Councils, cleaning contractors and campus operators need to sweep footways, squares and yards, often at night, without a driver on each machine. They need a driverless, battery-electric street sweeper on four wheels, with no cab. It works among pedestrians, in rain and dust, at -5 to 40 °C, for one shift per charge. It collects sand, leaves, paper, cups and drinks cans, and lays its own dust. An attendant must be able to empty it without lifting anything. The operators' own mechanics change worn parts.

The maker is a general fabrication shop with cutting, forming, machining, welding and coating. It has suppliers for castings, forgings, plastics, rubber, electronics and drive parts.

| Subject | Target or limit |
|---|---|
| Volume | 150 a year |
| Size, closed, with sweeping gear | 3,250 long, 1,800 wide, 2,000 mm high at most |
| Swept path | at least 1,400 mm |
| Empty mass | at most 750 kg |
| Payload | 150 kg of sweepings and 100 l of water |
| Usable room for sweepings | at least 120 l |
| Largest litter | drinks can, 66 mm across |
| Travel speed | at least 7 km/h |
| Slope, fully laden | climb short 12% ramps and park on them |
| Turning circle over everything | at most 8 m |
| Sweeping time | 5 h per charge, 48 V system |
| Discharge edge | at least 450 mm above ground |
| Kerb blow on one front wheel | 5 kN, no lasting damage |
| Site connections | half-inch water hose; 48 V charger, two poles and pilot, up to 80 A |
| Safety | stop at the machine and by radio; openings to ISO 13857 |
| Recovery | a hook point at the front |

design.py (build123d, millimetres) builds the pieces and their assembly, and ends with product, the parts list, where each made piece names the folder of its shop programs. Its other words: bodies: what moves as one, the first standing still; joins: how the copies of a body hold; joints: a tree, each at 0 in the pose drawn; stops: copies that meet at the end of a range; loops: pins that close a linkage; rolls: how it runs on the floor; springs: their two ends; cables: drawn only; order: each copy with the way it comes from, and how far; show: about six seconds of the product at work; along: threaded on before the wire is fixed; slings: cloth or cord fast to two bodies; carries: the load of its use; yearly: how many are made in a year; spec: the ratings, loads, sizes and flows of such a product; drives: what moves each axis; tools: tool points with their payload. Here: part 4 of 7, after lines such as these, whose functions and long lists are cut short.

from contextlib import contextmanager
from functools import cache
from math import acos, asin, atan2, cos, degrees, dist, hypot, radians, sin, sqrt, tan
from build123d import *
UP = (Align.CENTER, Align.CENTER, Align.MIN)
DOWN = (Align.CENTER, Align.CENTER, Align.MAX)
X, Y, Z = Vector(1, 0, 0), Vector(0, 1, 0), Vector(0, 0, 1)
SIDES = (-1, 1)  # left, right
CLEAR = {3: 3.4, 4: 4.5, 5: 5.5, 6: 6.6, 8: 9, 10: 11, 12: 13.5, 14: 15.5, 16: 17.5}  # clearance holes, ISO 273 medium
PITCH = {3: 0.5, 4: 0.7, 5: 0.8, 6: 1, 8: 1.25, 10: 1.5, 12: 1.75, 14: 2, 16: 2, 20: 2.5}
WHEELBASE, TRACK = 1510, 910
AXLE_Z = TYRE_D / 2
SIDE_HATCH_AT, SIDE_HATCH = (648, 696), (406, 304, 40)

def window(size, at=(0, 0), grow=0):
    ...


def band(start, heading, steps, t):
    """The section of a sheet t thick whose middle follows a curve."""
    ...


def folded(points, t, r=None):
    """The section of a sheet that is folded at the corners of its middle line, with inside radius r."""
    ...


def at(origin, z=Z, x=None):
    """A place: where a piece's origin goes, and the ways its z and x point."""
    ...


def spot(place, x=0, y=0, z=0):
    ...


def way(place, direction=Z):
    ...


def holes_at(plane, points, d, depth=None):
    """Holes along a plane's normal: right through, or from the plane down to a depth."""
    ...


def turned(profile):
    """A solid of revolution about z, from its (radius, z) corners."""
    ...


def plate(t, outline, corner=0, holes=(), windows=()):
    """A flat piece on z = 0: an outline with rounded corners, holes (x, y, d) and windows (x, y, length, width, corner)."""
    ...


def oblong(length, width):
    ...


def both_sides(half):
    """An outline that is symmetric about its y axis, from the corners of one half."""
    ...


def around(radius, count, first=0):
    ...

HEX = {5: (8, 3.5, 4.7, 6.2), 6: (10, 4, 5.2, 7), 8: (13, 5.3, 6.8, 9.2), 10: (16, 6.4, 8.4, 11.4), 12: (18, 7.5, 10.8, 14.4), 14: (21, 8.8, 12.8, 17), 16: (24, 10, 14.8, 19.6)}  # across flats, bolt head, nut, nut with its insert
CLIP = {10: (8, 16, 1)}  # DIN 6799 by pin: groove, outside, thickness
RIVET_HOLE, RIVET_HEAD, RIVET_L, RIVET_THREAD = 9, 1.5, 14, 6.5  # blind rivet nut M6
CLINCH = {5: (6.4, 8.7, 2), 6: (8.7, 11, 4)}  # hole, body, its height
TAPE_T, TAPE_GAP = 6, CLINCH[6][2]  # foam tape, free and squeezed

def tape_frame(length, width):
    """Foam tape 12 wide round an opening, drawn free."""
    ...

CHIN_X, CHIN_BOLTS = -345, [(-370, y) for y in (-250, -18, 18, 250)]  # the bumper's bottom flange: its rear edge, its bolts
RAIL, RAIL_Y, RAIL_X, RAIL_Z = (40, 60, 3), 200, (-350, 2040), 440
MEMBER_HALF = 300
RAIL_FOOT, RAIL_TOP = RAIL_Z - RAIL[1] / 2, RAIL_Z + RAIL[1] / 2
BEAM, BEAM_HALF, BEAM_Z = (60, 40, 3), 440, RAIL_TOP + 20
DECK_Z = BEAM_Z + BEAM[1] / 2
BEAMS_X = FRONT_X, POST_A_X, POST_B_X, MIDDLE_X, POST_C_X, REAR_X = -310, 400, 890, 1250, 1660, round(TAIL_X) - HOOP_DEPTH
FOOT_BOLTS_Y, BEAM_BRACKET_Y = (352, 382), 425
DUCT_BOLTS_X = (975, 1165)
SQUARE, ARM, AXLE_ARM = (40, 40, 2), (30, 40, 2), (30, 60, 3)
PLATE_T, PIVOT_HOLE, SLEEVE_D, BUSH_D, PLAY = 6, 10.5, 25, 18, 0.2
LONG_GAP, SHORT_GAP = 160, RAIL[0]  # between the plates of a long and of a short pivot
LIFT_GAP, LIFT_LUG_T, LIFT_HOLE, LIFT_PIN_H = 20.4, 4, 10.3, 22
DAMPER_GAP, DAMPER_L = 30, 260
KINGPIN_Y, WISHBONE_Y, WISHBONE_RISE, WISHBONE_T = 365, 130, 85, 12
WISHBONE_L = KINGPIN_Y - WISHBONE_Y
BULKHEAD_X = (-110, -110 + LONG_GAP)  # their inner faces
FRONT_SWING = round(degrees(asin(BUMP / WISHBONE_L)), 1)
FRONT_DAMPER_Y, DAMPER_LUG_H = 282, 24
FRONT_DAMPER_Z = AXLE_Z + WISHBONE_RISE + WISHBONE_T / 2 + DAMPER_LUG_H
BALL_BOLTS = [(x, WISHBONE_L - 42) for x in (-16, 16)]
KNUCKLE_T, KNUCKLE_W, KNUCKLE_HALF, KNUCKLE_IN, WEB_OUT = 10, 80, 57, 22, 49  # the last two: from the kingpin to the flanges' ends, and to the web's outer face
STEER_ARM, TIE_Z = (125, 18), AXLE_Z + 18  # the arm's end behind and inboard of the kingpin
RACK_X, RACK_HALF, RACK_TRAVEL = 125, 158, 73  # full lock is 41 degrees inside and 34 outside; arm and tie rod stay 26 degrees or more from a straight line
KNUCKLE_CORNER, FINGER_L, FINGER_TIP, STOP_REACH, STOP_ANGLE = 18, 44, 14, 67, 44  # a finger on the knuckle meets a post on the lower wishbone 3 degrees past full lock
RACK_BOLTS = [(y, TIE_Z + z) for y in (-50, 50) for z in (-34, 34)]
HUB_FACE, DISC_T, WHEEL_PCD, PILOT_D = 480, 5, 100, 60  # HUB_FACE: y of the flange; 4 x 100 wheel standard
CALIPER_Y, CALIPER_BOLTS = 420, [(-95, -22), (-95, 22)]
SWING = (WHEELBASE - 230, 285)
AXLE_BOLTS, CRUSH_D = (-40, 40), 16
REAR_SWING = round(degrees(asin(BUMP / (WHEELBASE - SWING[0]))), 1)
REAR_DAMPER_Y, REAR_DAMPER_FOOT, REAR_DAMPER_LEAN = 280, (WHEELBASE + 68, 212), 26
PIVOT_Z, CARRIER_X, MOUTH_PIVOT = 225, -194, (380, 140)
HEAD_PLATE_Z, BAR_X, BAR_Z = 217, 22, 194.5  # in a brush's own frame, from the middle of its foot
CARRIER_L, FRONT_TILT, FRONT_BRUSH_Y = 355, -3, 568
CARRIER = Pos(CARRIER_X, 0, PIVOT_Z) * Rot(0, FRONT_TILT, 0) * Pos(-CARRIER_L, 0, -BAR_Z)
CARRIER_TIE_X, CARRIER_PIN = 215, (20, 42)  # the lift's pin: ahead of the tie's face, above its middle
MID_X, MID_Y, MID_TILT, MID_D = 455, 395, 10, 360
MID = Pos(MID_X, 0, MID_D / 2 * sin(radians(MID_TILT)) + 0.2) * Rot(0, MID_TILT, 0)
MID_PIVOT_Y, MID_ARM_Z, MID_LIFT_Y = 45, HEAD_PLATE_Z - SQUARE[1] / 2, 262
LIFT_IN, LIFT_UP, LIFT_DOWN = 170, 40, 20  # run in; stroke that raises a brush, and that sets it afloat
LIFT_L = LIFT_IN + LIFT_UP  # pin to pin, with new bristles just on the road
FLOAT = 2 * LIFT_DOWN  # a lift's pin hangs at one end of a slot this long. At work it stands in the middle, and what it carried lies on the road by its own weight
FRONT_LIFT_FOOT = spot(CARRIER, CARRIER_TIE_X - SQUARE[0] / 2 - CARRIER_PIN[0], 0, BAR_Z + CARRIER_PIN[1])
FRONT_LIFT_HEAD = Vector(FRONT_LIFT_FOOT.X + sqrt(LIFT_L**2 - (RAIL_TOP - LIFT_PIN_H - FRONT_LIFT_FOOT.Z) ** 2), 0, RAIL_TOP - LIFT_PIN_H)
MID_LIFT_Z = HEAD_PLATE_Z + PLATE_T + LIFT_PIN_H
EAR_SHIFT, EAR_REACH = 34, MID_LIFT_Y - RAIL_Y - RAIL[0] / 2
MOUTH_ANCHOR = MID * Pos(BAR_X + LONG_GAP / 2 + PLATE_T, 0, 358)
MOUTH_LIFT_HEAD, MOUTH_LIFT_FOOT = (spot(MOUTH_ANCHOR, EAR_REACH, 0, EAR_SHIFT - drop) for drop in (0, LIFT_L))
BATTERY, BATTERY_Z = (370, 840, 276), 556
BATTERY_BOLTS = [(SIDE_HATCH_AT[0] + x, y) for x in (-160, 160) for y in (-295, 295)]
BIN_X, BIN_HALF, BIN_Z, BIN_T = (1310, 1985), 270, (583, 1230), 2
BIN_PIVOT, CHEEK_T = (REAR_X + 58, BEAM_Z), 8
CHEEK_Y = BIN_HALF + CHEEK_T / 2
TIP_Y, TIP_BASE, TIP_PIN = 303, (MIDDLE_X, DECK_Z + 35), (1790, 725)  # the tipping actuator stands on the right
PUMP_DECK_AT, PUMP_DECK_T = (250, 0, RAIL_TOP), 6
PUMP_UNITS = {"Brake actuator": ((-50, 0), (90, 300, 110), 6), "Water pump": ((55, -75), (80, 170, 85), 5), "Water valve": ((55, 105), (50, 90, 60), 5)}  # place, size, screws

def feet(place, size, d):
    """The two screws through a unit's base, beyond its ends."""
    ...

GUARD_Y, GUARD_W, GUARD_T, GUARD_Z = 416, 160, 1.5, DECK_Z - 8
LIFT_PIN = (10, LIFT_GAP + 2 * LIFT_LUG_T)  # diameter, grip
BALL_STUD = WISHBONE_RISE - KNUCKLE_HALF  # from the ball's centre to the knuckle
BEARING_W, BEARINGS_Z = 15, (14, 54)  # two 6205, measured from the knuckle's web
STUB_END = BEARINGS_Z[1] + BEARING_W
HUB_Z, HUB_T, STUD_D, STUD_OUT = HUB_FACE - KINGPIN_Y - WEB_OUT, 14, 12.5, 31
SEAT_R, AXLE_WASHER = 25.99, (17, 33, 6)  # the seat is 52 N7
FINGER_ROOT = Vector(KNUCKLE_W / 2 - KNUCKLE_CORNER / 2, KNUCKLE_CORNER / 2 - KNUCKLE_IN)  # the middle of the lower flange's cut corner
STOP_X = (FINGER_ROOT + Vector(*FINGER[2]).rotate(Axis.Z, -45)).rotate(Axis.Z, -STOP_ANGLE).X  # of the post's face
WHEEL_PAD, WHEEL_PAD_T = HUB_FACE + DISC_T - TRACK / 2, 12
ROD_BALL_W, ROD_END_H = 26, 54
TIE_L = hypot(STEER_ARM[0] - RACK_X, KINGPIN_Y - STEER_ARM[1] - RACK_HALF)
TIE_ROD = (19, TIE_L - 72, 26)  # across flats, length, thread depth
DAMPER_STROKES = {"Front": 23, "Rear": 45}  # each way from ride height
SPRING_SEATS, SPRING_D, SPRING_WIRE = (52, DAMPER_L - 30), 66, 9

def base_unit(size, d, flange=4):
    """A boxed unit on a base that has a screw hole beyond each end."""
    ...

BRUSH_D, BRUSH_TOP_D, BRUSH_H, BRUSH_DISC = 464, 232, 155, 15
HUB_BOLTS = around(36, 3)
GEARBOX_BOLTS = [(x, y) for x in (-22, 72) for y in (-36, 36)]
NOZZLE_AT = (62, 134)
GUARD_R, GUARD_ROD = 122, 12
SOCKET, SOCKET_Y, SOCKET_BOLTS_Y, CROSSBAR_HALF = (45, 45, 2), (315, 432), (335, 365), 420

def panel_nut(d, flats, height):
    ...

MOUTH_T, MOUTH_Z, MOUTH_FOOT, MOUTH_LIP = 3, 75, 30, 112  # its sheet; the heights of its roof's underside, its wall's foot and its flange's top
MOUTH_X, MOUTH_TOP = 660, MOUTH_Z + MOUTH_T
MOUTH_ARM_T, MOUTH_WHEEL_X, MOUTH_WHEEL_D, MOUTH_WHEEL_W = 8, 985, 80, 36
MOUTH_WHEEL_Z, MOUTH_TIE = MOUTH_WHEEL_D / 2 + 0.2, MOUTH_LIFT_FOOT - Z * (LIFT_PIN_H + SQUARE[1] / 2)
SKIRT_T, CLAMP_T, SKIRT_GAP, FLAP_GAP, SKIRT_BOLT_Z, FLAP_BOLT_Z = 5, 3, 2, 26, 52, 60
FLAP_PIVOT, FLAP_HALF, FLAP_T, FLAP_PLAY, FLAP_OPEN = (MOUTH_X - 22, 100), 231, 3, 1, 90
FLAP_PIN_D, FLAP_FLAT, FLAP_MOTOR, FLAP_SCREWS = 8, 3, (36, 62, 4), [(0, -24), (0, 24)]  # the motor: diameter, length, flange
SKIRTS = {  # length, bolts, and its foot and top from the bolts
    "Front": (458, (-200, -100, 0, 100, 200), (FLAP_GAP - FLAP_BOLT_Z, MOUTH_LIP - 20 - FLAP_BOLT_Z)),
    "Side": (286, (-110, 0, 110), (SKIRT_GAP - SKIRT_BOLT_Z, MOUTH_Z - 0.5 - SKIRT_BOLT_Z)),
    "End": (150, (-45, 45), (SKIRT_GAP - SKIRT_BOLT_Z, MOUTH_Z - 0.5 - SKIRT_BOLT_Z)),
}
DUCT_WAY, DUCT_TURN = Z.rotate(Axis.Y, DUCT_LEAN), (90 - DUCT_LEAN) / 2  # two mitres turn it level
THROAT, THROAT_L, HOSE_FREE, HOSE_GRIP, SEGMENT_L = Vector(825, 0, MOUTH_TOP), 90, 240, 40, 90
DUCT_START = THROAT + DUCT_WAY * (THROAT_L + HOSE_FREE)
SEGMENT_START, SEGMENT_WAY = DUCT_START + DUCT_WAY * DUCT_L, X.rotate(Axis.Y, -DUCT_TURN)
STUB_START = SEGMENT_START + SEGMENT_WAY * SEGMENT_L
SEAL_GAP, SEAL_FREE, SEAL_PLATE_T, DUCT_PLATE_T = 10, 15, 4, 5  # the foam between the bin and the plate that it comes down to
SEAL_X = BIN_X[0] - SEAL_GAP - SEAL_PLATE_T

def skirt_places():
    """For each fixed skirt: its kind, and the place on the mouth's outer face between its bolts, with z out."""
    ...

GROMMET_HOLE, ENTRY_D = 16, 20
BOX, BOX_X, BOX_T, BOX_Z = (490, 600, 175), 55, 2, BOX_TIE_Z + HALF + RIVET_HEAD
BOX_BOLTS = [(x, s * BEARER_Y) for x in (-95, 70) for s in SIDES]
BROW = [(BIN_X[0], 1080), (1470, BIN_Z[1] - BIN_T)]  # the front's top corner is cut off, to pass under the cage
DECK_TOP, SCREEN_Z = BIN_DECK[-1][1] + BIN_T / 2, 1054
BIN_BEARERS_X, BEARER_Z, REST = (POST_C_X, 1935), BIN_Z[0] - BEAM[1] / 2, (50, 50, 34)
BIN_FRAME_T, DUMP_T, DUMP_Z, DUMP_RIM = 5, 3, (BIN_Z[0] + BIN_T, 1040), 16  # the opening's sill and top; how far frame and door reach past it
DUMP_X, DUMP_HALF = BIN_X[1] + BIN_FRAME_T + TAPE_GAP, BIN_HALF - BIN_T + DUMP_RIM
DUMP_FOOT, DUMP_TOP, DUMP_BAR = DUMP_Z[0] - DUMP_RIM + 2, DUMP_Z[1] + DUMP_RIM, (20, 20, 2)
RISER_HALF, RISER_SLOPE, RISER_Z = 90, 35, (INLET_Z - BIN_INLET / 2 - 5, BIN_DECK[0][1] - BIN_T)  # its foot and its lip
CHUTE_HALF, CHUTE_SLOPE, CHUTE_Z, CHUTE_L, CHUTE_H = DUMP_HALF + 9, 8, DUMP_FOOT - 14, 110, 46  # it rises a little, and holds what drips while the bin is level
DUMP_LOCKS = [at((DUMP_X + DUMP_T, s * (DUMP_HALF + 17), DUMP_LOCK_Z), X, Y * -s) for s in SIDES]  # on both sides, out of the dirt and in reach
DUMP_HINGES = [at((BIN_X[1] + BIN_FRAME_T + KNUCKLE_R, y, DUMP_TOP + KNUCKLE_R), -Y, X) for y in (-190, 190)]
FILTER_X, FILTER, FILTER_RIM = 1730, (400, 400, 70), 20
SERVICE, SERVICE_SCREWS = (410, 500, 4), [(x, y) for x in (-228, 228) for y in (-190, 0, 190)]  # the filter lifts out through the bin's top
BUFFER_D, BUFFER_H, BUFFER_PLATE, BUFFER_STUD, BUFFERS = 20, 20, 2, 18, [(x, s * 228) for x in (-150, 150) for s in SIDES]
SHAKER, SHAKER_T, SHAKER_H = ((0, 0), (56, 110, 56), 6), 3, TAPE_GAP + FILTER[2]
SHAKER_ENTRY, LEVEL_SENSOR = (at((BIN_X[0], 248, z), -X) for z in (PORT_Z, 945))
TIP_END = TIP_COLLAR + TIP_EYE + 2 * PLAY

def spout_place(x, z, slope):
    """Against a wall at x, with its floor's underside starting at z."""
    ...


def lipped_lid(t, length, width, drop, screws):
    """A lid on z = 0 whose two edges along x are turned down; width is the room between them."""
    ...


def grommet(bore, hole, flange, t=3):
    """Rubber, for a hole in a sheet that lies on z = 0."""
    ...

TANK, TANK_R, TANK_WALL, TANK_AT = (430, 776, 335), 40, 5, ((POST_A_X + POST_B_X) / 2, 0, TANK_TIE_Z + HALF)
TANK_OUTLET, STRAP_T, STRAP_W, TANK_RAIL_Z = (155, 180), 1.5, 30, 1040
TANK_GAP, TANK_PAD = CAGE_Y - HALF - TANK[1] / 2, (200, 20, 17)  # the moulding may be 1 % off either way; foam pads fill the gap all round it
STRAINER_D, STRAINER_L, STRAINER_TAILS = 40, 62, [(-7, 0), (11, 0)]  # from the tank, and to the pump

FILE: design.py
def make_strainer_body():
    """Its flange bears on z = 0, outside the flank, at the lowest point of the water system."""
    r = STRAINER_D / 2
    with BuildPart() as body:
        add(turned([(0, -STRAINER_L), (r, -STRAINER_L), (r, 0), (r + 6, 0), (r + 6, 3), (r + 5, 4), (15, 4), (15, -12), (15.5, -13), (15.5, 4 - STRAINER_L), (0, 4 - STRAINER_L)]))
        for (x, y), d in zip(STRAINER_TAILS, (14, 8)):
            with Locations((x, y, -STRAINER_L)):
                Cylinder(d / 2, 22, align=DOWN)
            add(holes_at(Plane.XY, [(x, y)], d - 3.5), mode=Mode.SUBTRACT)
    return body.part


def make_strainer_cap():
    """The screen comes out with it, and the tank then runs empty in ten minutes."""
    # the screen is drawn as a sleeve
    with BuildPart() as cap:
        add(turned([(0, 9), (18, 9), (19, 8), (19, 4), (15, 4), (15, -10), (12, -10), (12, 8 - STRAINER_L), (11, 8 - STRAINER_L), (11, -6), (0, -6)]))
        with Locations((0, 0, 9)):
            Box(34, 5, 9, align=UP)
    return cap.part


def make_strainer_nut():
    return panel_nut(STRAINER_D, 48, 8)


def make_tank_strap():
    t, foot = STRAP_T, (POST_B_X - POST_A_X) / 2
    x, r, top = (size + TANK_GAP + t / 2 for size in (TANK[0] / 2, TANK_R - TANK_GAP, TANK[2]))
    with BuildPart() as strap:
        half = [foot + 12 - x - 2.75, (2.75, 90), top - RIVET_HEAD - t / 2 - 2.75 - r]
        extrude(Plane.XZ * band((-foot - 12, RIVET_HEAD + t / 2), 0, [*half, (r, -90), 2 * (x - r), (r, -90), *half[::-1]], t), amount=STRAP_W / 2, both=True)
        add(holes_at(Plane.XY, [(s * foot, 0) for s in SIDES], CLEAR[6]), mode=Mode.SUBTRACT)
    return strap.part


def make_strap_pad():
    """Foam, drawn free: it takes up the moulding's scatter."""
    return plate(TANK_PAD[2], oblong(*TANK_PAD[:2]))


# ================================================================ Electrics

MOUNT_T = 5
MOUNT_Z = BOX_Z + BOX_T + MOUNT_T
DRIVE = (58, 84, 38)
UNITS = {  # piece: size, places on the mounting plate
    "Computer": ((110, 170, 60), [(-170, -180)]),
    "Ethernet switch": ((110, 70, 32), [(-170, -25)]),
    "Router": ((110, 60, 30), [(-170, 75)]),
    "Safety relay": ((110, 45, 95), [(-170, 160)]),
    "Stop receiver": ((110, 36, 30), [(-170, 228)]),
    "Motor drive": (DRIVE, [(x, y) for x in (-50, 20) for y in (-225, -110, 5)]),
    "Low-voltage fuse box": (DRIVE, [(135, 222)]),
    "Traction controller": ((120, 150, 65), [(165, -190)]),
    "Contactor": ((60, 60, 75), [(190, -50)]),
    "Fuse box": ((70, 100, 50), [(105, -20)]),
    "Converter 24 V": ((56, 100, 40), [(105, 105)]),
    "Converter 12 V": ((56, 100, 40), [(190, 75)]),
}
BOARD, BOARD_AT, BOARD_T, BOARD_CORNER, STANDOFF_H = (130, 200), (-15, 172), 1.6, 3, 10
BOARD_HOLES = [*oblong(BOARD[0] - 10, BOARD[1] - 10), *[(x, 0) for x in (5 - BOARD[0] / 2, 0, BOARD[0] / 2 - 5)]]
BOARD_PLUGS = {name: (x, y) for x, names in ((-52, "supply can computer brake steer sonar level bms"), (0, "pump valve shaker rear left right head horn"), (52, "gate - front mouth midleft midright flap bin")) for y, name in zip(range(-77, 78, 22), names.split())}
BOX_FLANGE, LID_T = 34, 3
VENT, VENTS = (92, 92, 2), {1: (-150, 105), -1: (165, 105)}  # a filter fan blows in on the right, and 60 m3/h leave on the left: 275 W warm them by 14 K
LID_SCREWS = [(x, s * (BOX[1] / 2 + BOX_FLANGE - 12)) for x in (-190, 190) for s in SIDES]
ENTRY_Z = 125
COVER, COVERS_Y = (380, 240, 4), (-160, 160)  # two windows in the lid; their covers pass through the front hatch
COVER_KNOBS = oblong(COVER[0] + 48, COVER[1] - 70)
ENTRY_HOLES = [*[(-243 + 27 * k, z) for z in (-14, 14) for k in range(19)], *[(54 + 27 * k, -42) for k in range(8)], (270, 14)]


def make_box_trough():
    t, y = BOX_T, (BOX[1] - BOX_T) / 2
    with BuildPart() as trough:
        extrude(Plane.YZ * folded(both_sides([(-BOX[1] / 2 - BOX_FLANGE, BOX[2] - t / 2), (-y, BOX[2] - t / 2), (-y, t / 2)]), t), amount=BOX[0] / 2, both=True)
        add(holes_at(Plane.XY, BOX_BOLTS, CLEAR[6]) + holes_at(Plane.XY, LID_SCREWS, CLINCH[6][0]), mode=Mode.SUBTRACT)
        for s, middle in VENTS.items():
            extrude(Plane.XZ * window(VENT, middle), amount=BOX[1], dir=Y * s, mode=Mode.SUBTRACT)
    return trough.part


def vent(depth):
    """A louvred cover with a filter mat; it bears on z = 0, and four barbs snap behind the wall."""
    with BuildPart() as part:
        extrude(window(VENT, grow=7), amount=14)
        chamfer(part.edges().group_by(Axis.Z)[-1], 3)
        with Locations(*[(0, 14 * k, 14) for k in range(-2, 3)]):
            Box(80, 8, 6, align=DOWN, mode=Mode.SUBTRACT)
        extrude(window(VENT, grow=-0.2), amount=-depth)
        with BuildSketch(Plane.XY.offset(-BOX_T)):
            with GridLocations(VENT[0] - 1, 50, 2, 2):
                Rectangle(2, 10)
        extrude(amount=-2)
    return part.part


def make_filter_fan():
    return vent(45)


def make_exit_filter():
    return vent(12)


def box_end(holes=()):
    return plate(BOX_T, [(x, (BOX_T, BOX[2])[y > 0]) for x, y in oblong(BOX[1] - 2 * BOX_T, 1)], 2, holes)


def make_box_front():
    return box_end()


def make_box_back():
    return box_end([(x, ENTRY_Z + z, ENTRY_D) for x, z in ENTRY_HOLES])


def make_box_lid():
    """Its x runs across the machine: its turned-down edges hang over the end walls, stiffen it between the screws and shed drips."""
    with BuildPart() as lid:
        add(lipped_lid(LID_T, BOX[1] + 2 * BOX_FLANGE, BOX[0] + 18, 24, [(y, x) for x, y in LID_SCREWS]))
        for middle in COVERS_Y:
            extrude(window((COVER[1], COVER[0], COVER[2]), (middle, 0)), amount=LID_T, mode=Mode.SUBTRACT)
            add(holes_at(Plane.XY, [(middle + y, x) for x, y in COVER_KNOBS], CLINCH[6][0]), mode=Mode.SUBTRACT)
    return lid.part


def make_box_cover():
    return plate(LID_T, oblong(COVER[0] + 72, COVER[1] + 32), 8, [(x, y, CLEAR[6]) for x, y in COVER_KNOBS])


def make_cover_seal():
    return tape_frame(COVER[0] + 2, COVER[1] + 2)


def make_lid_seal():
    """It lies on the two flanges and on the edges of the end walls."""
    return tape_frame(BOX[1] + 4, BOX[0] - 14)


def make_entry_grommet():
    # its membrane closes on the cable and grips it; all are drawn as the thickest cable opens them
    return grommet(13, ENTRY_D, 3, BOX_T)


def make_mounting_plate():
    holes = [(x, y, 4) for size, places in UNITS.values() for place in places for x, y in feet(place, size, 4)]
    holes += [(BOARD_AT[0] + x, BOARD_AT[1] + y, 3) for x, y in BOARD_HOLES] + [(x, y, CLEAR[6]) for x, y in BOX_BOLTS]
    return plate(MOUNT_T, oblong(BOX[0] - 14, BOX[1] - 14), 6, holes)


def make_unit(name):
    return base_unit(UNITS[name][0], 4, 3.5)


def make_controller_board():
    return plate(BOARD_T, oblong(*BOARD), BOARD_CORNER, [(x, y, 3.2) for x, y in BOARD_HOLES])


def make_standoff():
    with BuildPart() as standoff:
        add(panel_nut(3, 5.5, STANDOFF_H))
        Cylinder(1.5, 3, align=UP)
        Cylinder(1.5, 4.5, align=DOWN)
    return standoff.part


def make_battery():
    with BuildPart() as battery:
        Box(*BATTERY, align=UP)
        fillet(battery.edges().filter_by(Axis.Y), 8)
        with Locations((0, -BATTERY[1] / 2, 200)):
            Box(180, 50, 40, mode=Mode.SUBTRACT)  # grip
        with Locations((-110, -BATTERY[1] / 2, 90)):
            Box(70, 36, 40)  # plug
        with Locations((110, -BATTERY[1] / 2, 90)):
            Box(70, 36, 40)  # charging plug
        add(holes_at(Plane.XY.offset(16), [(x - SIDE_HATCH_AT[0], y) for x, y in BATTERY_BOLTS], 8, 16), mode=Mode.SUBTRACT)
    return battery.part


# ================================================================ Assembly: places, bodies, joins and order

PLACES, BODIES, JOINS, ORDER, STANDARD = {}, {"frame": []}, [], [], {}
JOINTS, LOOPS, STOPS, SPRINGS, DRIVES, WHEELS = [], [], [], [], [], []
BENCHES = [ORDER]
SIDE = {-1: "left", 1: "right"}
LENGTHS = (8, 10, 12, 16, 20, 25, 30, 35, 40, 45, 50, 55, 60, 65, 70, 75, 80, 90, 190)
HERE = Location()


def xyz(v):
    return [round(c, 5) for c in Vector(v)]


def upright(x, y, z):
    """The place of a plate that stands along the machine; its thickness runs toward -y."""
    return at((x, y, z), -Y, X)


def crosswise(x, y=0, z=0):
    """The place of a plate that stands across the machine; its thickness runs rearward."""
    return at((x, y, z), X, Y)


def rightward(point, y):
    """The place over a point of the side view whose z points to the right."""
    return at((point[0], y, point[1]), Y, X)


def copy(piece, place, body="frame"):
    PLACES.setdefault(piece, []).append(place)
    name = f"{piece}-{len(PLACES[piece])}"
    BODIES.setdefault(body, []).append(name)
    return name


def step(names, come=Z, travel=100, **words):
    """What comes from a direction, or along a list of straight moves."""
    move = {"path": [xyz(v) for v in come]} if isinstance(come, list) else {"from": xyz(come.normalized()), "travel": travel}
    BENCHES[-1].append({"put": list(names), **(words or (move if BENCHES[-1] else {}))})
    return names


def put(piece, places, body="frame", come=Z, travel=100, **joins):
    """One step: copies of a piece, the way they come from, and what each is joined to."""
    names = step([copy(piece, place, body) for place in (places if isinstance(places, list) else [places])], come, travel)
    JOINS.extend([name, other, kind] for name in names for kind, others in joins.items() for other in others)
    return names


def put_unit(place, parts, come=Z, travel=100):
    """The parts of one bought unit, each with its body."""
    return step([copy(piece, place, body) for piece, body in parts.items()], come, travel)


@contextmanager
def aside(name, come=Z, travel=100):
    """What is built on the bench, and then goes on as one."""
    BENCHES.append([])
    yield
    steps = BENCHES.pop()
    ORDER.append({"group": name, "steps": steps})
    step(["@" + name], come, travel)


def standard(piece, designation, places, body, travel, come=Z, **joins):
    STANDARD[piece] = designation
    return put(piece, places, body, come if isinstance(come, list) else way(places[0], come), travel, **joins)


def bolts(d, length, places, body="frame", come=Z):
    return standard(f"Bolt M{d}x{length}", f"ISO4017 M{d}x{length}", places, body, length + 2, come)


def screws(d, length, places, body="frame", travel=None):
    return standard(f"Screw M{d}x{length}", f"ISO4762 M{d}x{length}", places, body, travel or length + 2)


def nuts(d, places, body="frame", come=Z):
    return standard(f"Nut M{d}", f"ISO7040 M{d}", places, body, HEX[d][3] + 7, come)


def under(places, depth):
    return [place * Pos(0, 0, -depth) * Rot(180, 0, 0) for place in places]

def bolted(d, grip, places, body="frame", come=Z, nut_come=Z):
    """Bolts whose heads bear at the places, with self-locking nuts behind the grip."""
    bolts(d, next(n for n in LENGTHS if n >= grip + HEX[d][3] + PITCH[d]), places, body, come)
    nuts(d, under(places, grip), body, nut_come)


def rivet_nut(place, wall):
    """Set in a tube's wall, whose face is the place."""
    put("Rivet nut", place, come=way(place), travel=RIVET_L + 2, crimp=[wall])


def into_rivet_nuts(grip, places, come=Z):
    """Bolts through what lies on the heads of the rivet nuts at the places."""
    length = next(n for n in LENGTHS if n >= grip + RIVET_HEAD + RIVET_L)
    bolts(6, length, [place * Pos(0, 0, RIVET_HEAD + grip) for place in places], come=come)


def clinch_nuts(places, wall, body):
    """The bin's stainless sheet is too hard for the plated ones."""
    if body == "bin":
        put("Hardened clinch nut", places, body, way(places[0]), 10, press=wall)
    else:
        standard("Clinch nut", "CLINCH M6", places, body, 10, press=wall)


def sealed_cover(piece, seal, face, t, points, wall, come, body="frame", knobs=False):
    """A cover t thick, screwed down on clinch nuts, whose height leaves its foam tape squeezed by a third."""
    top = face * Pos(0, 0, TAPE_GAP)
    clinch_nuts(spread(face, points), wall, body)
    with aside(f"{piece.lower()} {len(PLACES.get(piece, ())) + 1}", come):
        cover = put(piece, top, body)
        put(seal, top * Pos(0, 0, -TAPE_T), body, way(face, -Z), glue=cover)
    if knobs:
        put("Star knob", spread(top, points, t), body)
    else:
        bolts(6, 8, spread(top, points, t), body)
    return cover


def spread(place, points, z=0):
    return [place * Pos(x, y, z) for x, y in points]


def ears(piece, place, gap, t, body, to):
    """A pair of lugs on either side of a place, whose z is their pin."""
    return put(piece, [place * Pos(0, 0, k * (gap + t) / 2) for k in SIDES], body, way(place, Y), 30, weld=to)


def lift_ears(place, body, to, piece="Lift lug"):
    return ears(piece, place, LIFT_GAP, LIFT_LUG_T, body, to)


def bushed(piece, gap, place, body, to):
    """A sleeve welded to its arm, with a flanged bush pressed into each end, and the inner sleeve that the frame will clamp."""
    sleeve = put(piece, place, body, way(place), gap, weld=to)
    for k in SIDES:
        end = place * at((0, 0, k * (gap / 2 - 1 - PLAY)), Z * k)
        put("Bush", end, body, way(end), 20, press=sleeve)
    put("Long inner sleeve" if gap == LONG_GAP else "Short inner sleeve", place, "frame", way(place), gap)


def pivot_bolt(gap, place, body="frame", nut_come=Z):
    """It clamps an inner sleeve between two plates about a place; its head lies toward z."""
    bolted(10, gap + 2 * PLATE_T, [place * Pos(0, 0, gap / 2 + PLATE_T)], body, nut_come=nut_come)


def pinned(place, body="frame", *beyond):
    """An actuator's pin about a place, its head toward z; its clip comes from -x."""
    d, grip = LIFT_PIN
    groove, _, t = CLIP[d]
    pin = put("Lift pin", place * Pos(0, 0, grip / 2), body, [way(place) * (grip + 8), *beyond])
    standard(f"Clip {groove}", f"DIN6799 {groove}", [place * Pos(0, 0, -grip / 2 - 0.35 - t)], body, 2 * groove, -X, snap=pin)
    return pin


def joint(name, kind, on, moves, point, axis, **words):
    JOINTS.append({"name": name, "type": kind, "on": on, "moves": moves, "at": xyz(point), "axis": xyz(Vector(axis).normalized()), **words})


def loop(a, b, point, axis, **words):
    LOOPS.append({"between": [a, b], "at": xyz(point), "axis": xyz(axis), **words})


def stop(name, value, *between):
    STOPS.append({"joint": name, "at": value, "between": list(between)})


def drive(name, by, rated, peak, speed, **words):
    DRIVES.append({"joint": name, "by": by, "rated": rated, "peak": peak, "speed": speed, **words})


def cam_lock(key, door, place, t, kind="Lock", cam="Lock cam", paint=0):
    """A quarter-turn lock in a door t thick."""
    out, seat = way(place), place * Pos(0, 0, paint)
    parts = put_unit(seat, {kind + " barrel": door, kind + " plug": key}, out, 20)
    put("Lock nut", under([place], t), door, -out, 10)
    put(cam, seat, key, -out, 10)
    bolts(5, 8, under([seat], 14.6), key)
    joint(key, "hinge", door, key, place.position, out, range=[0, 90], holds_by=parts[::-1])
    return key


# ---- Frame
RAILS = dict(zip(SIDES, put("Frame rail", [Pos(RAIL_X[0], s * RAIL_Y, RAIL_Z) for s in SIDES])))
BOTH_RAILS = list(RAILS.values())
MEMBER = put("Front member", at((RAIL_X[0] - RAIL[0] / 2, -MEMBER_HALF, RAIL_Z), Z, Y), come=-X, weld=BOTH_RAILS)
for x, y in CHIN_BOLTS:
    put("Weld nut", Pos(x, y, RAIL_TOP), weld=put("Rail spacer", Pos(x, y, RAIL_FOOT), weld=MEMBER))
for s in SIDES:
    put("Rail spacer", [Pos(x, s * RAIL_Y, RAIL_FOOT) for x in DUCT_BOLTS_X], weld=[RAILS[s]])
BEAMS = dict(zip(BEAMS_X, put("Cross beam", [at((x, -BEAM_HALF, BEAM_Z), Z, Y) for x in BEAMS_X], weld=BOTH_RAILS)))
FEET_X = [x for x in BEAMS_X if x != MIDDLE_X]
for x in FEET_X:
    put("Beam spacer", [Pos(x, s * y, RAIL_TOP) for s in SIDES for y in FOOT_BOLTS_Y], weld=[BEAMS[x]])
BULKHEADS = put("Bulkhead", [crosswise(BULKHEAD_X[0] - PLATE_T), crosswise(BULKHEAD_X[1])], come=-Z, weld=BOTH_RAILS)
for s in SIDES:
    put("Bulkhead web", at((sum(BULKHEAD_X) / 2, 0, 0), Z, X * s), come=-Z, travel=400, weld=[*BULKHEADS, RAILS[s]])
put("Damper bridge", [crosswise(-DAMPER_GAP / 2 - PLATE_T), crosswise(DAMPER_GAP / 2)], weld=BOTH_RAILS)
MID_BULKHEADS = put("Mid bulkhead", [MID * crosswise(BAR_X + x) for x in (-LONG_GAP / 2 - PLATE_T, LONG_GAP / 2)], come=-Z, weld=BOTH_RAILS)
lift_ears(at((FRONT_LIFT_HEAD.X, 0, RAIL_TOP), Y, X), "frame", [BEAMS[FRONT_X]])
FLOAT_EARS = {"mouth lift": lift_ears(MOUTH_ANCHOR * at((0, 0, 0), Y, Z), "frame", MID_BULKHEADS[1:], "Mid lift ear")}
ears("Tipping lug", upright(MIDDLE_X, TIP_Y, DECK_Z), DAMPER_GAP, PLATE_T, "frame", [BEAMS[MIDDLE_X]])
for s in SIDES:
    faces = (s * RAIL_Y - RAIL[0] / 2, s * RAIL_Y + RAIL[0] / 2 + PLATE_T)
    for piece, (x, z) in (("Brush hanger", (CARRIER_X, PIVOT_Z)), ("Mouth hanger", MOUTH_PIVOT), ("Axle hanger", SWING)):
        put(piece, [upright(x, y, z) for y in faces], come=-Z, weld=[RAILS[s]])
    FLOAT_EARS[f"middle {SIDE[s]} lift"] = lift_ears(MID * at((BAR_X, s * (RAIL_Y + RAIL[0] / 2), MID_LIFT_Z + LIFT_L - EAR_SHIFT), X * -s, Z), "frame", [RAILS[s]], "Mid lift ear")
    ears("Rear damper ear", at((POST_C_X, s * REAR_DAMPER_Y, RAIL_TOP), Y, X), DAMPER_GAP, PLATE_T, "frame", [BEAMS[POST_C_X]])
    ears("Bin lug", at((REAR_X + BEAM[0] / 2, s * CHEEK_Y, BEAM_Z), Y, Z), SHORT_GAP, PLATE_T, "frame", [BEAMS[REAR_X]])
    for piece, beams in (("Front guard", BEAMS_X[:2]), ("Rear guard", BEAMS_X[3:5]), ("Mud guard", BEAMS_X[4:5])):
        put(piece, Pos(beams[0] + BEAM[0] / 2, s * GUARD_Y, GUARD_Z), come=Y * s, travel=200, weld=[BEAMS[x] for x in beams])
put("Battery tray", HERE, weld=[BEAMS[POST_A_X], BEAMS[POST_B_X]])
put("Pump deck", Pos(PUMP_DECK_AT), weld=BOTH_RAILS)
put("Bin rest", [Pos(POST_C_X, s * RAIL_Y, DECK_Z) for s in SIDES], glue=[BEAMS[POST_C_X]])
for piece, (place, size, d) in PUMP_UNITS.items():
    deck = Pos(PUMP_DECK_AT) * Pos(0, 0, PUMP_DECK_T)
    put(piece, deck * Pos(place))
    screws(d, 10, spread(deck, feet(place, size, d), 4))


# ---- Running gear
def damper(kind, name, place, s, on):
    """A coil-over damper hung in the frame; gives the place of the bolt that will join its lower eye to a body, and its parts."""
    stroke, pin, top = DAMPER_STROKES[kind], way(place, Y), spot(place, z=DAMPER_L)
    with aside(name, way(place, -Z), 400):
        parts = step([copy(f"{kind} damper body", place, name), copy(f"{kind} damper rod", place, name + " rod"), copy(f"{kind} spring", place * Pos(0, 0, SPRING_SEATS[0]), name)])
        for z, body in ((0, on), (DAMPER_L, "frame")):
            put("Damper sleeve", place * at((0, 0, z), Y), body, pin, DAMPER_GAP)
    pivot_bolt(DAMPER_GAP, place * at((0, 0, DAMPER_L), Y * s, -Z))
    joint(name + " eye", "hinge", on, name, place.position, pin)
    joint(name, "slide", name, name + " rod", place.position, way(place), range=[-stroke, stroke])
    loop(name + " rod", "frame", top, pin)
    SPRINGS.append({"copy": parts[2], "from": [name, xyz(spot(place, z=SPRING_SEATS[0]))], "to": [name + " rod", xyz(spot(place, z=SPRING_SEATS[1]))]})
    return place * at((0, 0, 0), Y * s, Z), parts


def brake_and_wheel(x, s, carrier, wheel):
    out = lambda y: at((x, s * y, AXLE_Z), Y * s, X)
    put("Brake disc", out(HUB_FACE), wheel, Y * s, 60)
    put("Caliper", out(CALIPER_Y), carrier, -X, 60)
    bolts(8, 20, under(spread(out(CALIPER_Y), CALIPER_BOLTS), PLATE_T), carrier)
    tyre = put_unit(out(TRACK / 2), {"Wheel": wheel, "Tyre": wheel}, Y * s, 200)[1]
    put("Wheel nut", spread(out(TRACK / 2), around(WHEEL_PCD / 2, 4), WHEEL_PAD + WHEEL_PAD_T), wheel, Y * s, 30)
    joint(wheel, "hinge", carrier, wheel, out(TRACK / 2).position, -Y)
    WHEELS.append([wheel, tyre])


RACK = put_unit(Pos(RACK_X, 0, TIE_Z), {"Rack housing": "frame", "Steering motor": "frame", "Rack": "rack"}, X + Z * -1, 30)
bolts(10, 20, [at((BULKHEAD_X[1], y, z), -X) for y, z in RACK_BOLTS])
joint("steering", "slide", "frame", "rack", (RACK_X, 0, TIE_Z), Y, range=[-RACK_TRAVEL, RACK_TRAVEL])
drive("steering", [RACK[0], RACK[2]], 2400, 4000, 60)
for end in SIDES:
    stop("steering", end * RACK_TRAVEL, RACK[2], RACK[0])
for s in SIDES:
    side = "front " + SIDE[s]
    knuckle, wheel, tie = side + " knuckle", side + " wheel", side + " tie rod"
    arms = {-1: side + " lower arm", 1: side + " upper arm"}
    pivot = lambda k: at((sum(BULKHEAD_X) / 2, s * WISHBONE_Y, AXLE_Z + k * WISHBONE_RISE), -X, Z * -k)
    ball = lambda k: at((0, s * KINGPIN_Y, AXLE_Z + k * WISHBONE_RISE), Z * -k, X * -k * s)
    eye, parts = damper("Front", side + " damper", at((0, s * FRONT_DAMPER_Y, FRONT_DAMPER_Z), Z, Y), 1, arms[1])
    for k, arm in arms.items():
        with aside(arm, Y * s, 200):
            wishbone = put("Wishbone", at((0, s * WISHBONE_Y, AXLE_Z + k * WISHBONE_RISE - s * WISHBONE_T / 2), Z * s, X), arm)
            bushed("Long sleeve", LONG_GAP, pivot(k), arm, wishbone)
            if k > 0:
                ears("Damper lug", crosswise(0, s * FRONT_DAMPER_Y, FRONT_DAMPER_Z - DAMPER_LUG_H), DAMPER_GAP, PLATE_T, arm, wishbone)
            else:
                put("Stop post", crosswise(STOP_X - KNUCKLE_T, s * (KINGPIN_Y - STOP_REACH), AXLE_Z - WISHBONE_RISE + WISHBONE_T / 2), arm, weld=wishbone)
        pivot_bolt(LONG_GAP, pivot(k))
    kingpin, stub = at((0, s * KINGPIN_Y, AXLE_Z), Z * s, X), at((0, s * (KINGPIN_Y + WEB_OUT), AXLE_Z), Y * s, X)
    with aside(knuckle, Y * s, 200):
        channel = put("Knuckle", kingpin, knuckle)
        put("Stub axle", stub, knuckle, Y * s, 30, weld=channel)
        put("Steering arm", kingpin * Pos(0, 0, -KNUCKLE_T / 2), knuckle, X, 40, weld=channel)
        put("Caliper plate", stub, knuckle, -X, 40, weld=channel)
        finger = kingpin * Pos(FINGER_ROOT) * Rot(0, 0, -45) * Pos(0, 0, s * (KNUCKLE_T / 2 - KNUCKLE_HALF) - KNUCKLE_T / 2)
        put("Stop finger", finger, knuckle, way(finger, X), 40, weld=channel)
        for k, arm in arms.items():
            put_unit(ball(k), {"Ball joint housing": arm, "Ball joint stud": knuckle}, Z * k, 40)
            nuts(12, [ball(k) * Pos(0, 0, BALL_STUD + KNUCKLE_T)], knuckle)
    for k, arm in arms.items():
        bolted(10, WISHBONE_T + 6, spread(ball(k), [(x, y - WISHBONE_L) for x, y in BALL_BOLTS], -WISHBONE_T / 2 + WISHBONE_T + 6), arm)
    joint(side + " bump", "hinge", "frame", arms[-1], pivot(-1).position, X * s, range=[-FRONT_SWING, FRONT_SWING])
    joint(arms[1], "hinge", "frame", arms[1], pivot(1).position, X * s)
    joint(side + " kingpin", "ball", arms[-1], knuckle, ball(-1).position, Z)
    loop(knuckle, arms[1], ball(1).position, Z, type="ball")
    inner, outer = Vector(RACK_X, s * RACK_HALF, TIE_Z), Vector(STEER_ARM[0], s * (KINGPIN_Y - STEER_ARM[1]), TIE_Z)
    ends = {"rack": at(inner, Z, outer - inner), knuckle: at(outer, Z, inner - outer)}
    with aside(tie, X, 60):
        put("Tie rod", at((inner + outer) / 2, Y), tie)
        for body, end in ends.items():
            standard("Jam nut", "ISO4035 M12", [end * at(((TIE_L - TIE_ROD[1]) / 2, 0, 0), -X)], tie, 10)
            put_unit(end, {"Rod end eye": tie, "Rod end ball": body}, way(end, -X), 30)
    for body, end in ends.items():
        bolted(12, ROD_BALL_W + KNUCKLE_T, under([end], ROD_BALL_W / 2 + KNUCKLE_T), body)
    joint(tie, "ball", "rack", tie, inner, Z)
    loop(tie, knuckle, outer, Z, type="ball")
    pivot_bolt(DAMPER_GAP, eye, arms[1])
    for end in SIDES:
        stop(side + " bump", end * FRONT_SWING, parts[1], parts[0])
    with aside(side + " hub", Y * s, 100):
        hub = put("Wheel hub", stub, wheel)
        for k, z in zip(SIDES, BEARINGS_Z):
            rings = put_unit(stub * Pos(0, 0, z), {"Bearing inner": knuckle, "Bearing outer": wheel}, Y * s * k, 30)
            JOINS.append([rings[1], hub[0], "press"])
            if k < 0:
                put("Hub spacer", stub * Pos(0, 0, z + BEARING_W), knuckle, Y * s, 60)
        put("Wheel stud", spread(stub, around(WHEEL_PCD / 2, 4), HUB_Z - HUB_T), wheel, Y * -s, 50, press=hub)
    put("Axle washer", stub * Pos(0, 0, STUB_END), knuckle, Y * s, 35)
    nuts(16, [stub * Pos(0, 0, STUB_END + AXLE_WASHER[2])], knuckle)
    brake_and_wheel(0, s, knuckle, wheel)

REAR_DAMPERS = [damper("Rear", f"rear {SIDE[s]} damper", at((REAR_DAMPER_FOOT[0], s * REAR_DAMPER_Y, REAR_DAMPER_FOOT[1]), Z.rotate(Axis.Y, REAR_DAMPER_LEAN)), s, "rear axle") for s in SIDES]
with aside("rear axle", -Z, 300):
    AXLE = step([copy(piece, Pos(WHEELBASE, 0, AXLE_Z), "rear axle") for piece in ("Transaxle housing", "Traction motor", "Parking brake")] + [copy("Half shaft", at((WHEELBASE, s * HUB_FACE, AXLE_Z), Y * s, X), f"rear {SIDE[s]} wheel") for s in SIDES])
    for s in SIDES:
        with aside(SIDE[s] + " trailing arm"):
            arm = put("Trailing arm", Pos(SWING[0] - 25, s * RAIL_Y, SWING[1]), "rear axle")
            put("Crush tube", [Pos(WHEELBASE + x, s * RAIL_Y, SWING[1] - AXLE_ARM[1] / 2) for x in AXLE_BOLTS], "rear axle", weld=arm)
            bushed("Short sleeve", SHORT_GAP, at((SWING[0], s * RAIL_Y, SWING[1]), Y * s), "rear axle", arm)
    bolted(10, AXLE_ARM[1] + 12, [Pos(WHEELBASE + x, s * RAIL_Y, SWING[1] + AXLE_ARM[1] / 2) for x in AXLE_BOLTS for s in SIDES], "rear axle")
joint("rear bump", "hinge", "frame", "rear axle", (SWING[0], 0, SWING[1]), -Y, range=[-REAR_SWING, REAR_SWING])
for s, shaft, (eye, parts) in zip(SIDES, AXLE[3:], REAR_DAMPERS):
    wheel = f"rear {SIDE[s]} wheel"
    pivot_bolt(SHORT_GAP, at((SWING[0], s * RAIL_Y, SWING[1]), Y * s, Z))
    pivot_bolt(DAMPER_GAP, eye, "rear axle")
    brake_and_wheel(WHEELBASE, s, "rear axle", wheel)
    drive(wheel, [AXLE[0], shaft], 100, 215, 564, brake=True)  # one 3 kW motor and one brake serve both wheels through 21:1 and a differential; each is listed with half
for end in SIDES:
    stop("rear bump", end * REAR_SWING, parts[1], parts[0])


# ---- Sweeping gear
def lift(name, base, tip, pin, on, far, come, side=-1):
    """A screw actuator pinned at its base on one body; gives the place of the pin that will join its tip to the slotted ears of another."""
    place = at(base, tip - base, pin.cross(tip - base))
    parts = put_unit(place, {"Lift housing": name + " case", "Lift rod": name + " rod"}, come, 250)
    pinned(place * at((0, 0, 0), Y * side, X), on, pin * side * 60, come * 300)
    joint(name + " float", "turn-slide", far, name + " rod", tip, tip - base, about=xyz(pin), range=[0, FLOAT], holds_by="load")  # the road moves it
    joint(name, "slide", name + " rod", name + " case", base, tip - base, range=[-LIFT_DOWN, LIFT_UP], after={name + " float.slide": 0})
    loop(on, name + " case", base, pin)
    drive(name, parts, 1500, 1800, 8, brake=True)  # it has no brake, but a screw that locks itself
    return place * at((0, 0, LIFT_L), Y * side, X)


def float_pin(name, place):
    pin = pinned(place, name + " rod")
    for end in (0, FLOAT):
        stop(name + " float.slide", end, pin[0], FLOAT_EARS[name][0])


def hub_on_shaft(piece, place, body):
    put(piece, place, body, way(place, -Z), 30)
    put("Large washer", place * Pos(0, 0, -3), body, way(place, -Z), 10)
    bolts(8, 20, under([place], 3), body)


def motor_plate(head, s):
    return head * at((0, 0, HEAD_PLATE_Z + (s > 0) * PLATE_T), Z * -s, X)


def side_brush(name, piece, head, s, body, edge):
    """Gearmotor, nozzle and brush on a motor plate. The edge that touches the road (front -1, rear 1) sweeps inward."""
    down = way(head, -Z)
    parts = step([copy("Gearmotor case", head, body), copy("Gearmotor shaft", head * Pos(0, 0, BRUSH_H), name)], down, 130)
    bolts(6, 16, spread(head, GEARBOX_BOLTS, HEAD_PLATE_Z + PLATE_T), body)
    nozzle = head * Pos(NOZZLE_AT[0], -s * NOZZLE_AT[1], HEAD_PLATE_Z)
    put("Nozzle", nozzle, body, down, 30)
    put("Nozzle nut", nozzle * Pos(0, 0, PLATE_T), body, -down, 25)
    hub_on_shaft("Drive hub", head * Pos(0, 0, BRUSH_H), name)
    put(piece, head, name, down, 30)
    bolts(8, 25, under(spread(head, HUB_BOLTS, BRUSH_H), BRUSH_DISC), name)
    joint(name, "hinge", body, name, spot(head, z=BRUSH_H), way(head) * -s * edge)
    drive(name, parts, 12, 24, 600)  # 150 W through 30:1


with aside("duct", DUCT_WAY, 300):
    DUCT = put("Duct", at(DUCT_START, -Y, DUCT_WAY))
    put("Duct foot", Pos(0, 0, RAIL_TOP), come=-DUCT_WAY, travel=200, weld=DUCT)
    last = put("Duct segment", at(SEGMENT_START, -Y, SEGMENT_WAY), come=SEGMENT_WAY, weld=DUCT)
    last = put("Duct stub", at(STUB_START, -Y, X), come=X, weld=last)
    put("Duct flange", crosswise(SEAL_X - DUCT_PLATE_T), come=X, weld=last)
bolted(8, RAIL[1] + DUCT_PLATE_T, [Pos(x, s * RAIL_Y, RAIL_TOP + DUCT_PLATE_T) for x in DUCT_BOLTS_X for s in SIDES])
HOSE_AT = at(THROAT + DUCT_WAY * THROAT_L, DUCT_WAY)
CUFFS_AT = {"mouth": HOSE_AT * Pos(0, 0, -HOSE_GRIP / 2), "frame": HOSE_AT * Pos(0, 0, HOSE_FREE + HOSE_GRIP / 2)}
SUCTION_HOSE, *CUFFS = step([copy("Suction hose", HOSE_AT), *(copy("Hose cuff", place, body) for body, place in CUFFS_AT.items())], -DUCT_WAY)
for s in SIDES:
    arm, head = f"middle {SIDE[s]} arm", MID * Pos(0, s * MID_Y, 0)
    pivot = MID * at((BAR_X, s * MID_PIVOT_Y, MID_ARM_Z), X, Z)
    with aside(arm, way(MID, -Z), 300):
        beam = put("Mid arm", MID * at((BAR_X, s * (MID_PIVOT_Y - 22), MID_ARM_Z), Z, Y * s), arm)
        top = put("Motor plate", motor_plate(head, s), arm, way(MID), 30, weld=beam)
        lift_ears(MID * crosswise(BAR_X, s * MID_LIFT_Y, HEAD_PLATE_Z + PLATE_T), arm, top)
        bushed("Long sleeve", LONG_GAP, pivot, arm, beam)
        side_brush(f"middle {SIDE[s]} brush", "Middle brush", head, s, arm, 1)
        tip = lift(f"middle {SIDE[s]} lift", spot(MID, BAR_X, s * MID_LIFT_Y, MID_LIFT_Z), spot(MID, BAR_X, s * MID_LIFT_Y, MID_LIFT_Z + LIFT_L), way(MID, -X), arm, "frame", way(MID), 1)
    pivot_bolt(LONG_GAP, pivot, nut_come=[way(pivot) * -22, Z * -300])
    float_pin(f"middle {SIDE[s]} lift", tip * Rot(0, 0, 90 - 90 * s))
    joint(arm, "hinge", "frame", arm, pivot.position, way(MID, X) * s)

with aside("mouth", [DUCT_WAY * -(HOSE_GRIP + 5), Z * -400]):
    roof = put("Mouth roof", HERE, "mouth")
    put("Mouth wall", HERE, "mouth", -Z, weld=roof)
    throat = put("Throat", at(THROAT + DUCT_WAY * THROAT_L, Y, -DUCT_WAY), "mouth", weld=roof)
    put("Mouth fork", [upright(0, y, 0) for y in (-MOUTH_WHEEL_W / 2, MOUTH_WHEEL_W / 2 + PLATE_T)], "mouth", X, weld=roof)
    arms = put("Mouth arm", [upright(0, s * RAIL_Y + MOUTH_ARM_T / 2, 0) for s in SIDES], "mouth", weld=roof)
    tie = put("Mouth tie", at(MOUTH_TIE + Y * (MOUTH_ARM_T / 2 - RAIL_Y), Z, Y), "mouth", weld=arms)
    FLAP_SEATS = {s: at((FLAP_PIVOT[0], s * (FLAP_HALF + FLAP_PLAY + PLATE_T), FLAP_PIVOT[1]), Y * s, X) for s in SIDES}
    flap_ears = put("Flap ear", [seat * Pos(0, 0, -PLATE_T) for seat in FLAP_SEATS.values()], "mouth", -X, weld=roof)
    lift_ears(upright(MOUTH_TIE.X, 0, MOUTH_TIE.Z + SQUARE[1] / 2), "mouth", tie)
    for s, arm in zip(SIDES, arms):
        bushed("Short sleeve", SHORT_GAP, at((MOUTH_PIVOT[0], s * RAIL_Y, MOUTH_PIVOT[1]), Y * s), "mouth", [arm])
    for kind, place in skirt_places():
        put(kind + " skirt", place, "mouth", [way(place) * 10, Z * -140])
        put(kind + " clamp", place * Pos(0, 0, SKIRT_T), "mouth", [way(place) * 10, Z * -140])
        bolted(6, MOUTH_T + SKIRT_T + CLAMP_T, under(spread(place, [(x, 0) for x in SKIRTS[kind][1]]), MOUTH_T), "mouth")
    put("Flap bush", FLAP_SEATS[-1], "mouth", -Y, 20, press=flap_ears[:1])
    with aside("mouth flap", -X):
        back = at((MOUTH_X - SKIRT_T, 0, FLAP_BOLT_Z), X, Y)
        put("Flap plate", HERE, "mouth flap")
        put("Front skirt", back, "mouth flap", X, 20)
        put("Front clamp", back * Pos(0, 0, SKIRT_T), "mouth flap", X, 20)
        bolted(6, FLAP_T + SKIRT_T + CLAMP_T, spread(back, [(y, 0) for y in SKIRTS["Front"][1]], SKIRT_T + CLAMP_T), "mouth flap")
    shoulder = FLAP_SEATS[-1] * Pos(0, 0, -PLATE_T - FLAP_PLAY)
    put("Shoulder screw", shoulder, "mouth flap", -Y, 30)
    nuts(6, under([shoulder], FLAP_T), "mouth flap")
    axle = rightward((MOUTH_WHEEL_X, MOUTH_WHEEL_Z), 0)
    put_unit(axle * Pos(0, 0, -MOUTH_WHEEL_W / 2), {"Mouth wheel core": "mouth", "Mouth wheel": "mouth wheel"}, X)
    pivot_bolt(MOUTH_WHEEL_W, axle, "mouth")
    joint("mouth wheel", "hinge", "mouth", "mouth wheel", axle.position, -Y)
    tip = lift("mouth lift", MOUTH_LIFT_FOOT, MOUTH_LIFT_HEAD, Y, "mouth", "frame", way(MID))
for s in SIDES:
    pivot_bolt(SHORT_GAP, at((MOUTH_PIVOT[0], s * RAIL_Y, MOUTH_PIVOT[1]), Y * -s, Z))
float_pin("mouth lift", tip * Rot(0, 0, 180))
joint("mouth", "hinge", "frame", "mouth", (MOUTH_PIVOT[0], 0, MOUTH_PIVOT[1]), -Y)
parts = put_unit(FLAP_SEATS[1], {"Flap motor": "mouth", "Flap motor shaft": "mouth flap"}, Y, 400)
screws(4, 10, spread(FLAP_SEATS[1], FLAP_SCREWS, FLAP_MOTOR[2]), "mouth", 400)
joint("mouth flap", "hinge", "mouth", "mouth flap", (FLAP_PIVOT[0], 0, FLAP_PIVOT[1]), Y, range=[0, FLAP_OPEN])
drive("mouth flap", parts, 2, 4, 120)  # suction and weight ask 1 N m
for (body, place), cuff, spigot in zip(CUFFS_AT.items(), CUFFS, throat + DUCT):
    JOINS.extend([[SUCTION_HOSE, cuff, "glue"], [cuff, spigot, "press"], [*step([copy("Hose clamp", place, body)], in_place="opened"), cuff, "clamp"]])

tip = lift("front lift", FRONT_LIFT_HEAD, FRONT_LIFT_FOOT, Y, "frame", "brush carrier", -Z)
with aside("brush carrier", -Z, 200):
    body = "brush carrier"
    bar = put("Crossbar", CARRIER * at((BAR_X, -CROSSBAR_HALF, BAR_Z), Z, Y), body)
    put("Beam spacer", [CARRIER * crosswise(BAR_X - SQUARE[0] / 2, s * y, BAR_Z) for s in SIDES for y in SOCKET_BOLTS_Y], body, way(CARRIER, X), weld=bar)
    arms = put("Carrier arm", [CARRIER * Pos(BAR_X + SQUARE[0] / 2, s * RAIL_Y, BAR_Z) for s in SIDES], body, way(CARRIER, X), weld=bar)
    tie = put("Carrier tie", CARRIER * at((CARRIER_TIE_X, ARM[0] / 2 - RAIL_Y, BAR_Z), Z, Y), body, way(CARRIER), weld=arms)
    FLOAT_EARS["front lift"] = lift_ears(CARRIER * at((CARRIER_TIE_X - SQUARE[0] / 2, 0, BAR_Z), Y, -Z), body, tie, "Carrier ear")
    for s, arm in zip(SIDES, arms):
        bushed("Short sleeve", SHORT_GAP, at((CARRIER_X, s * RAIL_Y, PIVOT_Z), Y * s), body, [arm])
joint("brush carrier", "hinge", "frame", "brush carrier", (CARRIER_X, 0, PIVOT_Z), Y)
for s in SIDES:
    pivot_bolt(SHORT_GAP, at((CARRIER_X, s * RAIL_Y, PIVOT_Z), Y * -s, Z))
float_pin("front lift", tip)
for s in SIDES:
    head, front = CARRIER * Pos(0, s * FRONT_BRUSH_Y, 0), BAR_X - SQUARE[0] / 2 - SOCKET[2]
    with aside(f"front {SIDE[s]} head", Y * s, 130):
        socket = put("Head socket", CARRIER * at((front + SOCKET[0] / 2, s * SOCKET_Y[0], BAR_Z), Z * s, Y * s), "brush carrier")
        top = put("Motor plate", motor_plate(head, s), "brush carrier", way(CARRIER), 30, weld=socket)
        put("Guard hoop", head * Pos(0, 0, HEAD_PLATE_Z - GUARD_ROD / 2), "brush carrier", way(CARRIER, -Z), 30, weld=top)
        side_brush(f"front {SIDE[s]} brush", "Front brush", head, s, "brush carrier", -1)
    bolted(8, SOCKET[2] + SQUARE[0], [CARRIER * at((front, s * y, BAR_Z), -X) for y in SOCKET_BOLTS_Y], "brush carrier")

# ---- Bin
FILTER_AT = Pos(FILTER_X, 0, DECK_TOP)
TIP_FROM, TIP_TO = (Vector(x, TIP_Y, z) for x, z in (TIP_BASE, TIP_PIN))
TIPPER, PIN_END = at(TIP_FROM, TIP_TO - TIP_FROM, Y.cross(TIP_TO - TIP_FROM)), rightward(TIP_PIN, BIN_HALF + CHEEK_T + TIP_END)

with aside("bin", Z, 700):
    BIN = put("Bin shell", HERE, "bin")
    sides = [put("Bin side", upright(0, s * BIN_HALF + (s < 0) * BIN_T, 0), "bin", Y * s, weld=BIN)[0] for s in SIDES]
    put("Inlet riser", spout_place(BIN_X[0] + BIN_T, RISER_Z[0], RISER_SLOPE), "bin", X, 700, weld=BIN)
    with aside("bin deck", X, 700):
        deck = put("Bin deck", HERE, "bin", weld=BIN + sides)
        clinch_nuts(under(spread(FILTER_AT, BUFFERS), BIN_T), deck, "bin")
    put("Filter guard", Pos(0, 0, SCREEN_Z), "bin", X, 600, weld=sides)
    top = put("Bin top", Pos(0, 0, BROW[1][1]), "bin", weld=BIN + sides)
    frame = put("Bin frame", crosswise(BIN_X[1]), "bin", X, weld=BIN + sides + top + deck)
    put("Dump chute", spout_place(BIN_X[1] + BIN_FRAME_T, CHUTE_Z, CHUTE_SLOPE), "bin", X, weld=frame)
    BIN_BEARERS = put("Bin bearer", [at((x, -BIN_HALF, BEARER_Z), Z, Y) for x in BIN_BEARERS_X], "bin", -Z, weld=BIN)
    cheeks = [put(piece, upright(0, s * CHEEK_Y + CHEEK_T / 2, 0), "bin", Y * s, weld=[side, *BIN_BEARERS]) for s, piece, side in zip(SIDES, ("Bin cheek", "Tipping cheek"), sides)]
    put("Tipping pin", rightward(TIP_PIN, BIN_HALF + CHEEK_T), "bin", Y, weld=cheeks[1])
    with aside("dump door", [X * 40, Z * 100]):
        DUMP_DOOR = put("Dump door", HERE, "dump door")
        put("Dump bar", at((DUMP_X + DUMP_T + DUMP_BAR[0] / 2, -BIN_HALF, DUMP_FOOT + 22), Z, Y), "dump door", X, weld=DUMP_DOOR)
        DUMP_SEAL = put("Dump seal", crosswise(DUMP_X - TAPE_T, 0, sum(DUMP_Z) / 2), "dump door", -X, glue=DUMP_DOOR)
        for hinge in DUMP_HINGES:
            DUMP_HINGE = put_unit(hinge, {"Dump hinge fork": "bin", "Dump hinge eye": "dump door"})
            JOINS.extend([[DUMP_HINGE[0], *frame, "weld"], [DUMP_HINGE[1], *DUMP_DOOR, "weld"]])
    for s, last in zip(SIDES, cheeks):
        bushed("Bin sleeve", SHORT_GAP, at((BIN_PIVOT[0], s * CHEEK_Y, BIN_PIVOT[1]), Y * s), "bin", last)
    DUMP_KEYS = [cam_lock(f"dump door lock {k}", "dump door", lock, DUMP_T, cam="Short lock cam") for k, lock in enumerate(DUMP_LOCKS, 1)]
    put("Entry grommet", under([SHAKER_ENTRY], 0), "bin", way(SHAKER_ENTRY), 10, snap=BIN)
    put("Level sensor", LEVEL_SENSOR, "bin", -X, 30)
    put("Switch nut", under([LEVEL_SENSOR], BIN_T), "bin", X, 30)
    put("Filter seal", FILTER_AT, "bin", travel=200, glue=deck)
    for buffer in spread(FILTER_AT, BUFFERS):
        put_unit(buffer, {"Buffer foot": "bin", "Buffer rubber": "bin", "Buffer head": "bin"}, Z, 200)
    put("Filter", FILTER_AT * Pos(0, 0, TAPE_GAP), "bin", travel=200)
    with aside("shaker", Z, 200):
        shaker = FILTER_AT * Pos(0, 0, SHAKER_H + SHAKER_T)
        put("Shaker frame", FILTER_AT, "bin")
        put("Shaker motor", shaker, "bin")
        bolted(6, 4 + SHAKER_T, spread(shaker, feet(*SHAKER), 4), "bin")
    put("Star knob", spread(FILTER_AT, BUFFERS, BUFFER_H + SHAKER_T), "bin", travel=200)
    sealed_cover("Filter door", "Door seal", Pos(FILTER_X, 0, BIN_Z[1]), BIN_T, SERVICE_SCREWS, top, Z, "bin")
    TIP_PARTS = put_unit(TIPPER, {"Tipping housing": "tip case", "Tipping rod": "tip rod"}, Y)
    put("Damper sleeve", rightward(TIP_BASE, TIP_Y), come=Y, travel=DAMPER_GAP)
    put("Large washer", PIN_END, "bin", Y, 10)
    bolts(8, 20, [PIN_END * Pos(0, 0, 3)], "bin")
for s in SIDES:
    pivot_bolt(SHORT_GAP, at((BIN_PIVOT[0], s * CHEEK_Y, BIN_PIVOT[1]), Y * -s, Z))
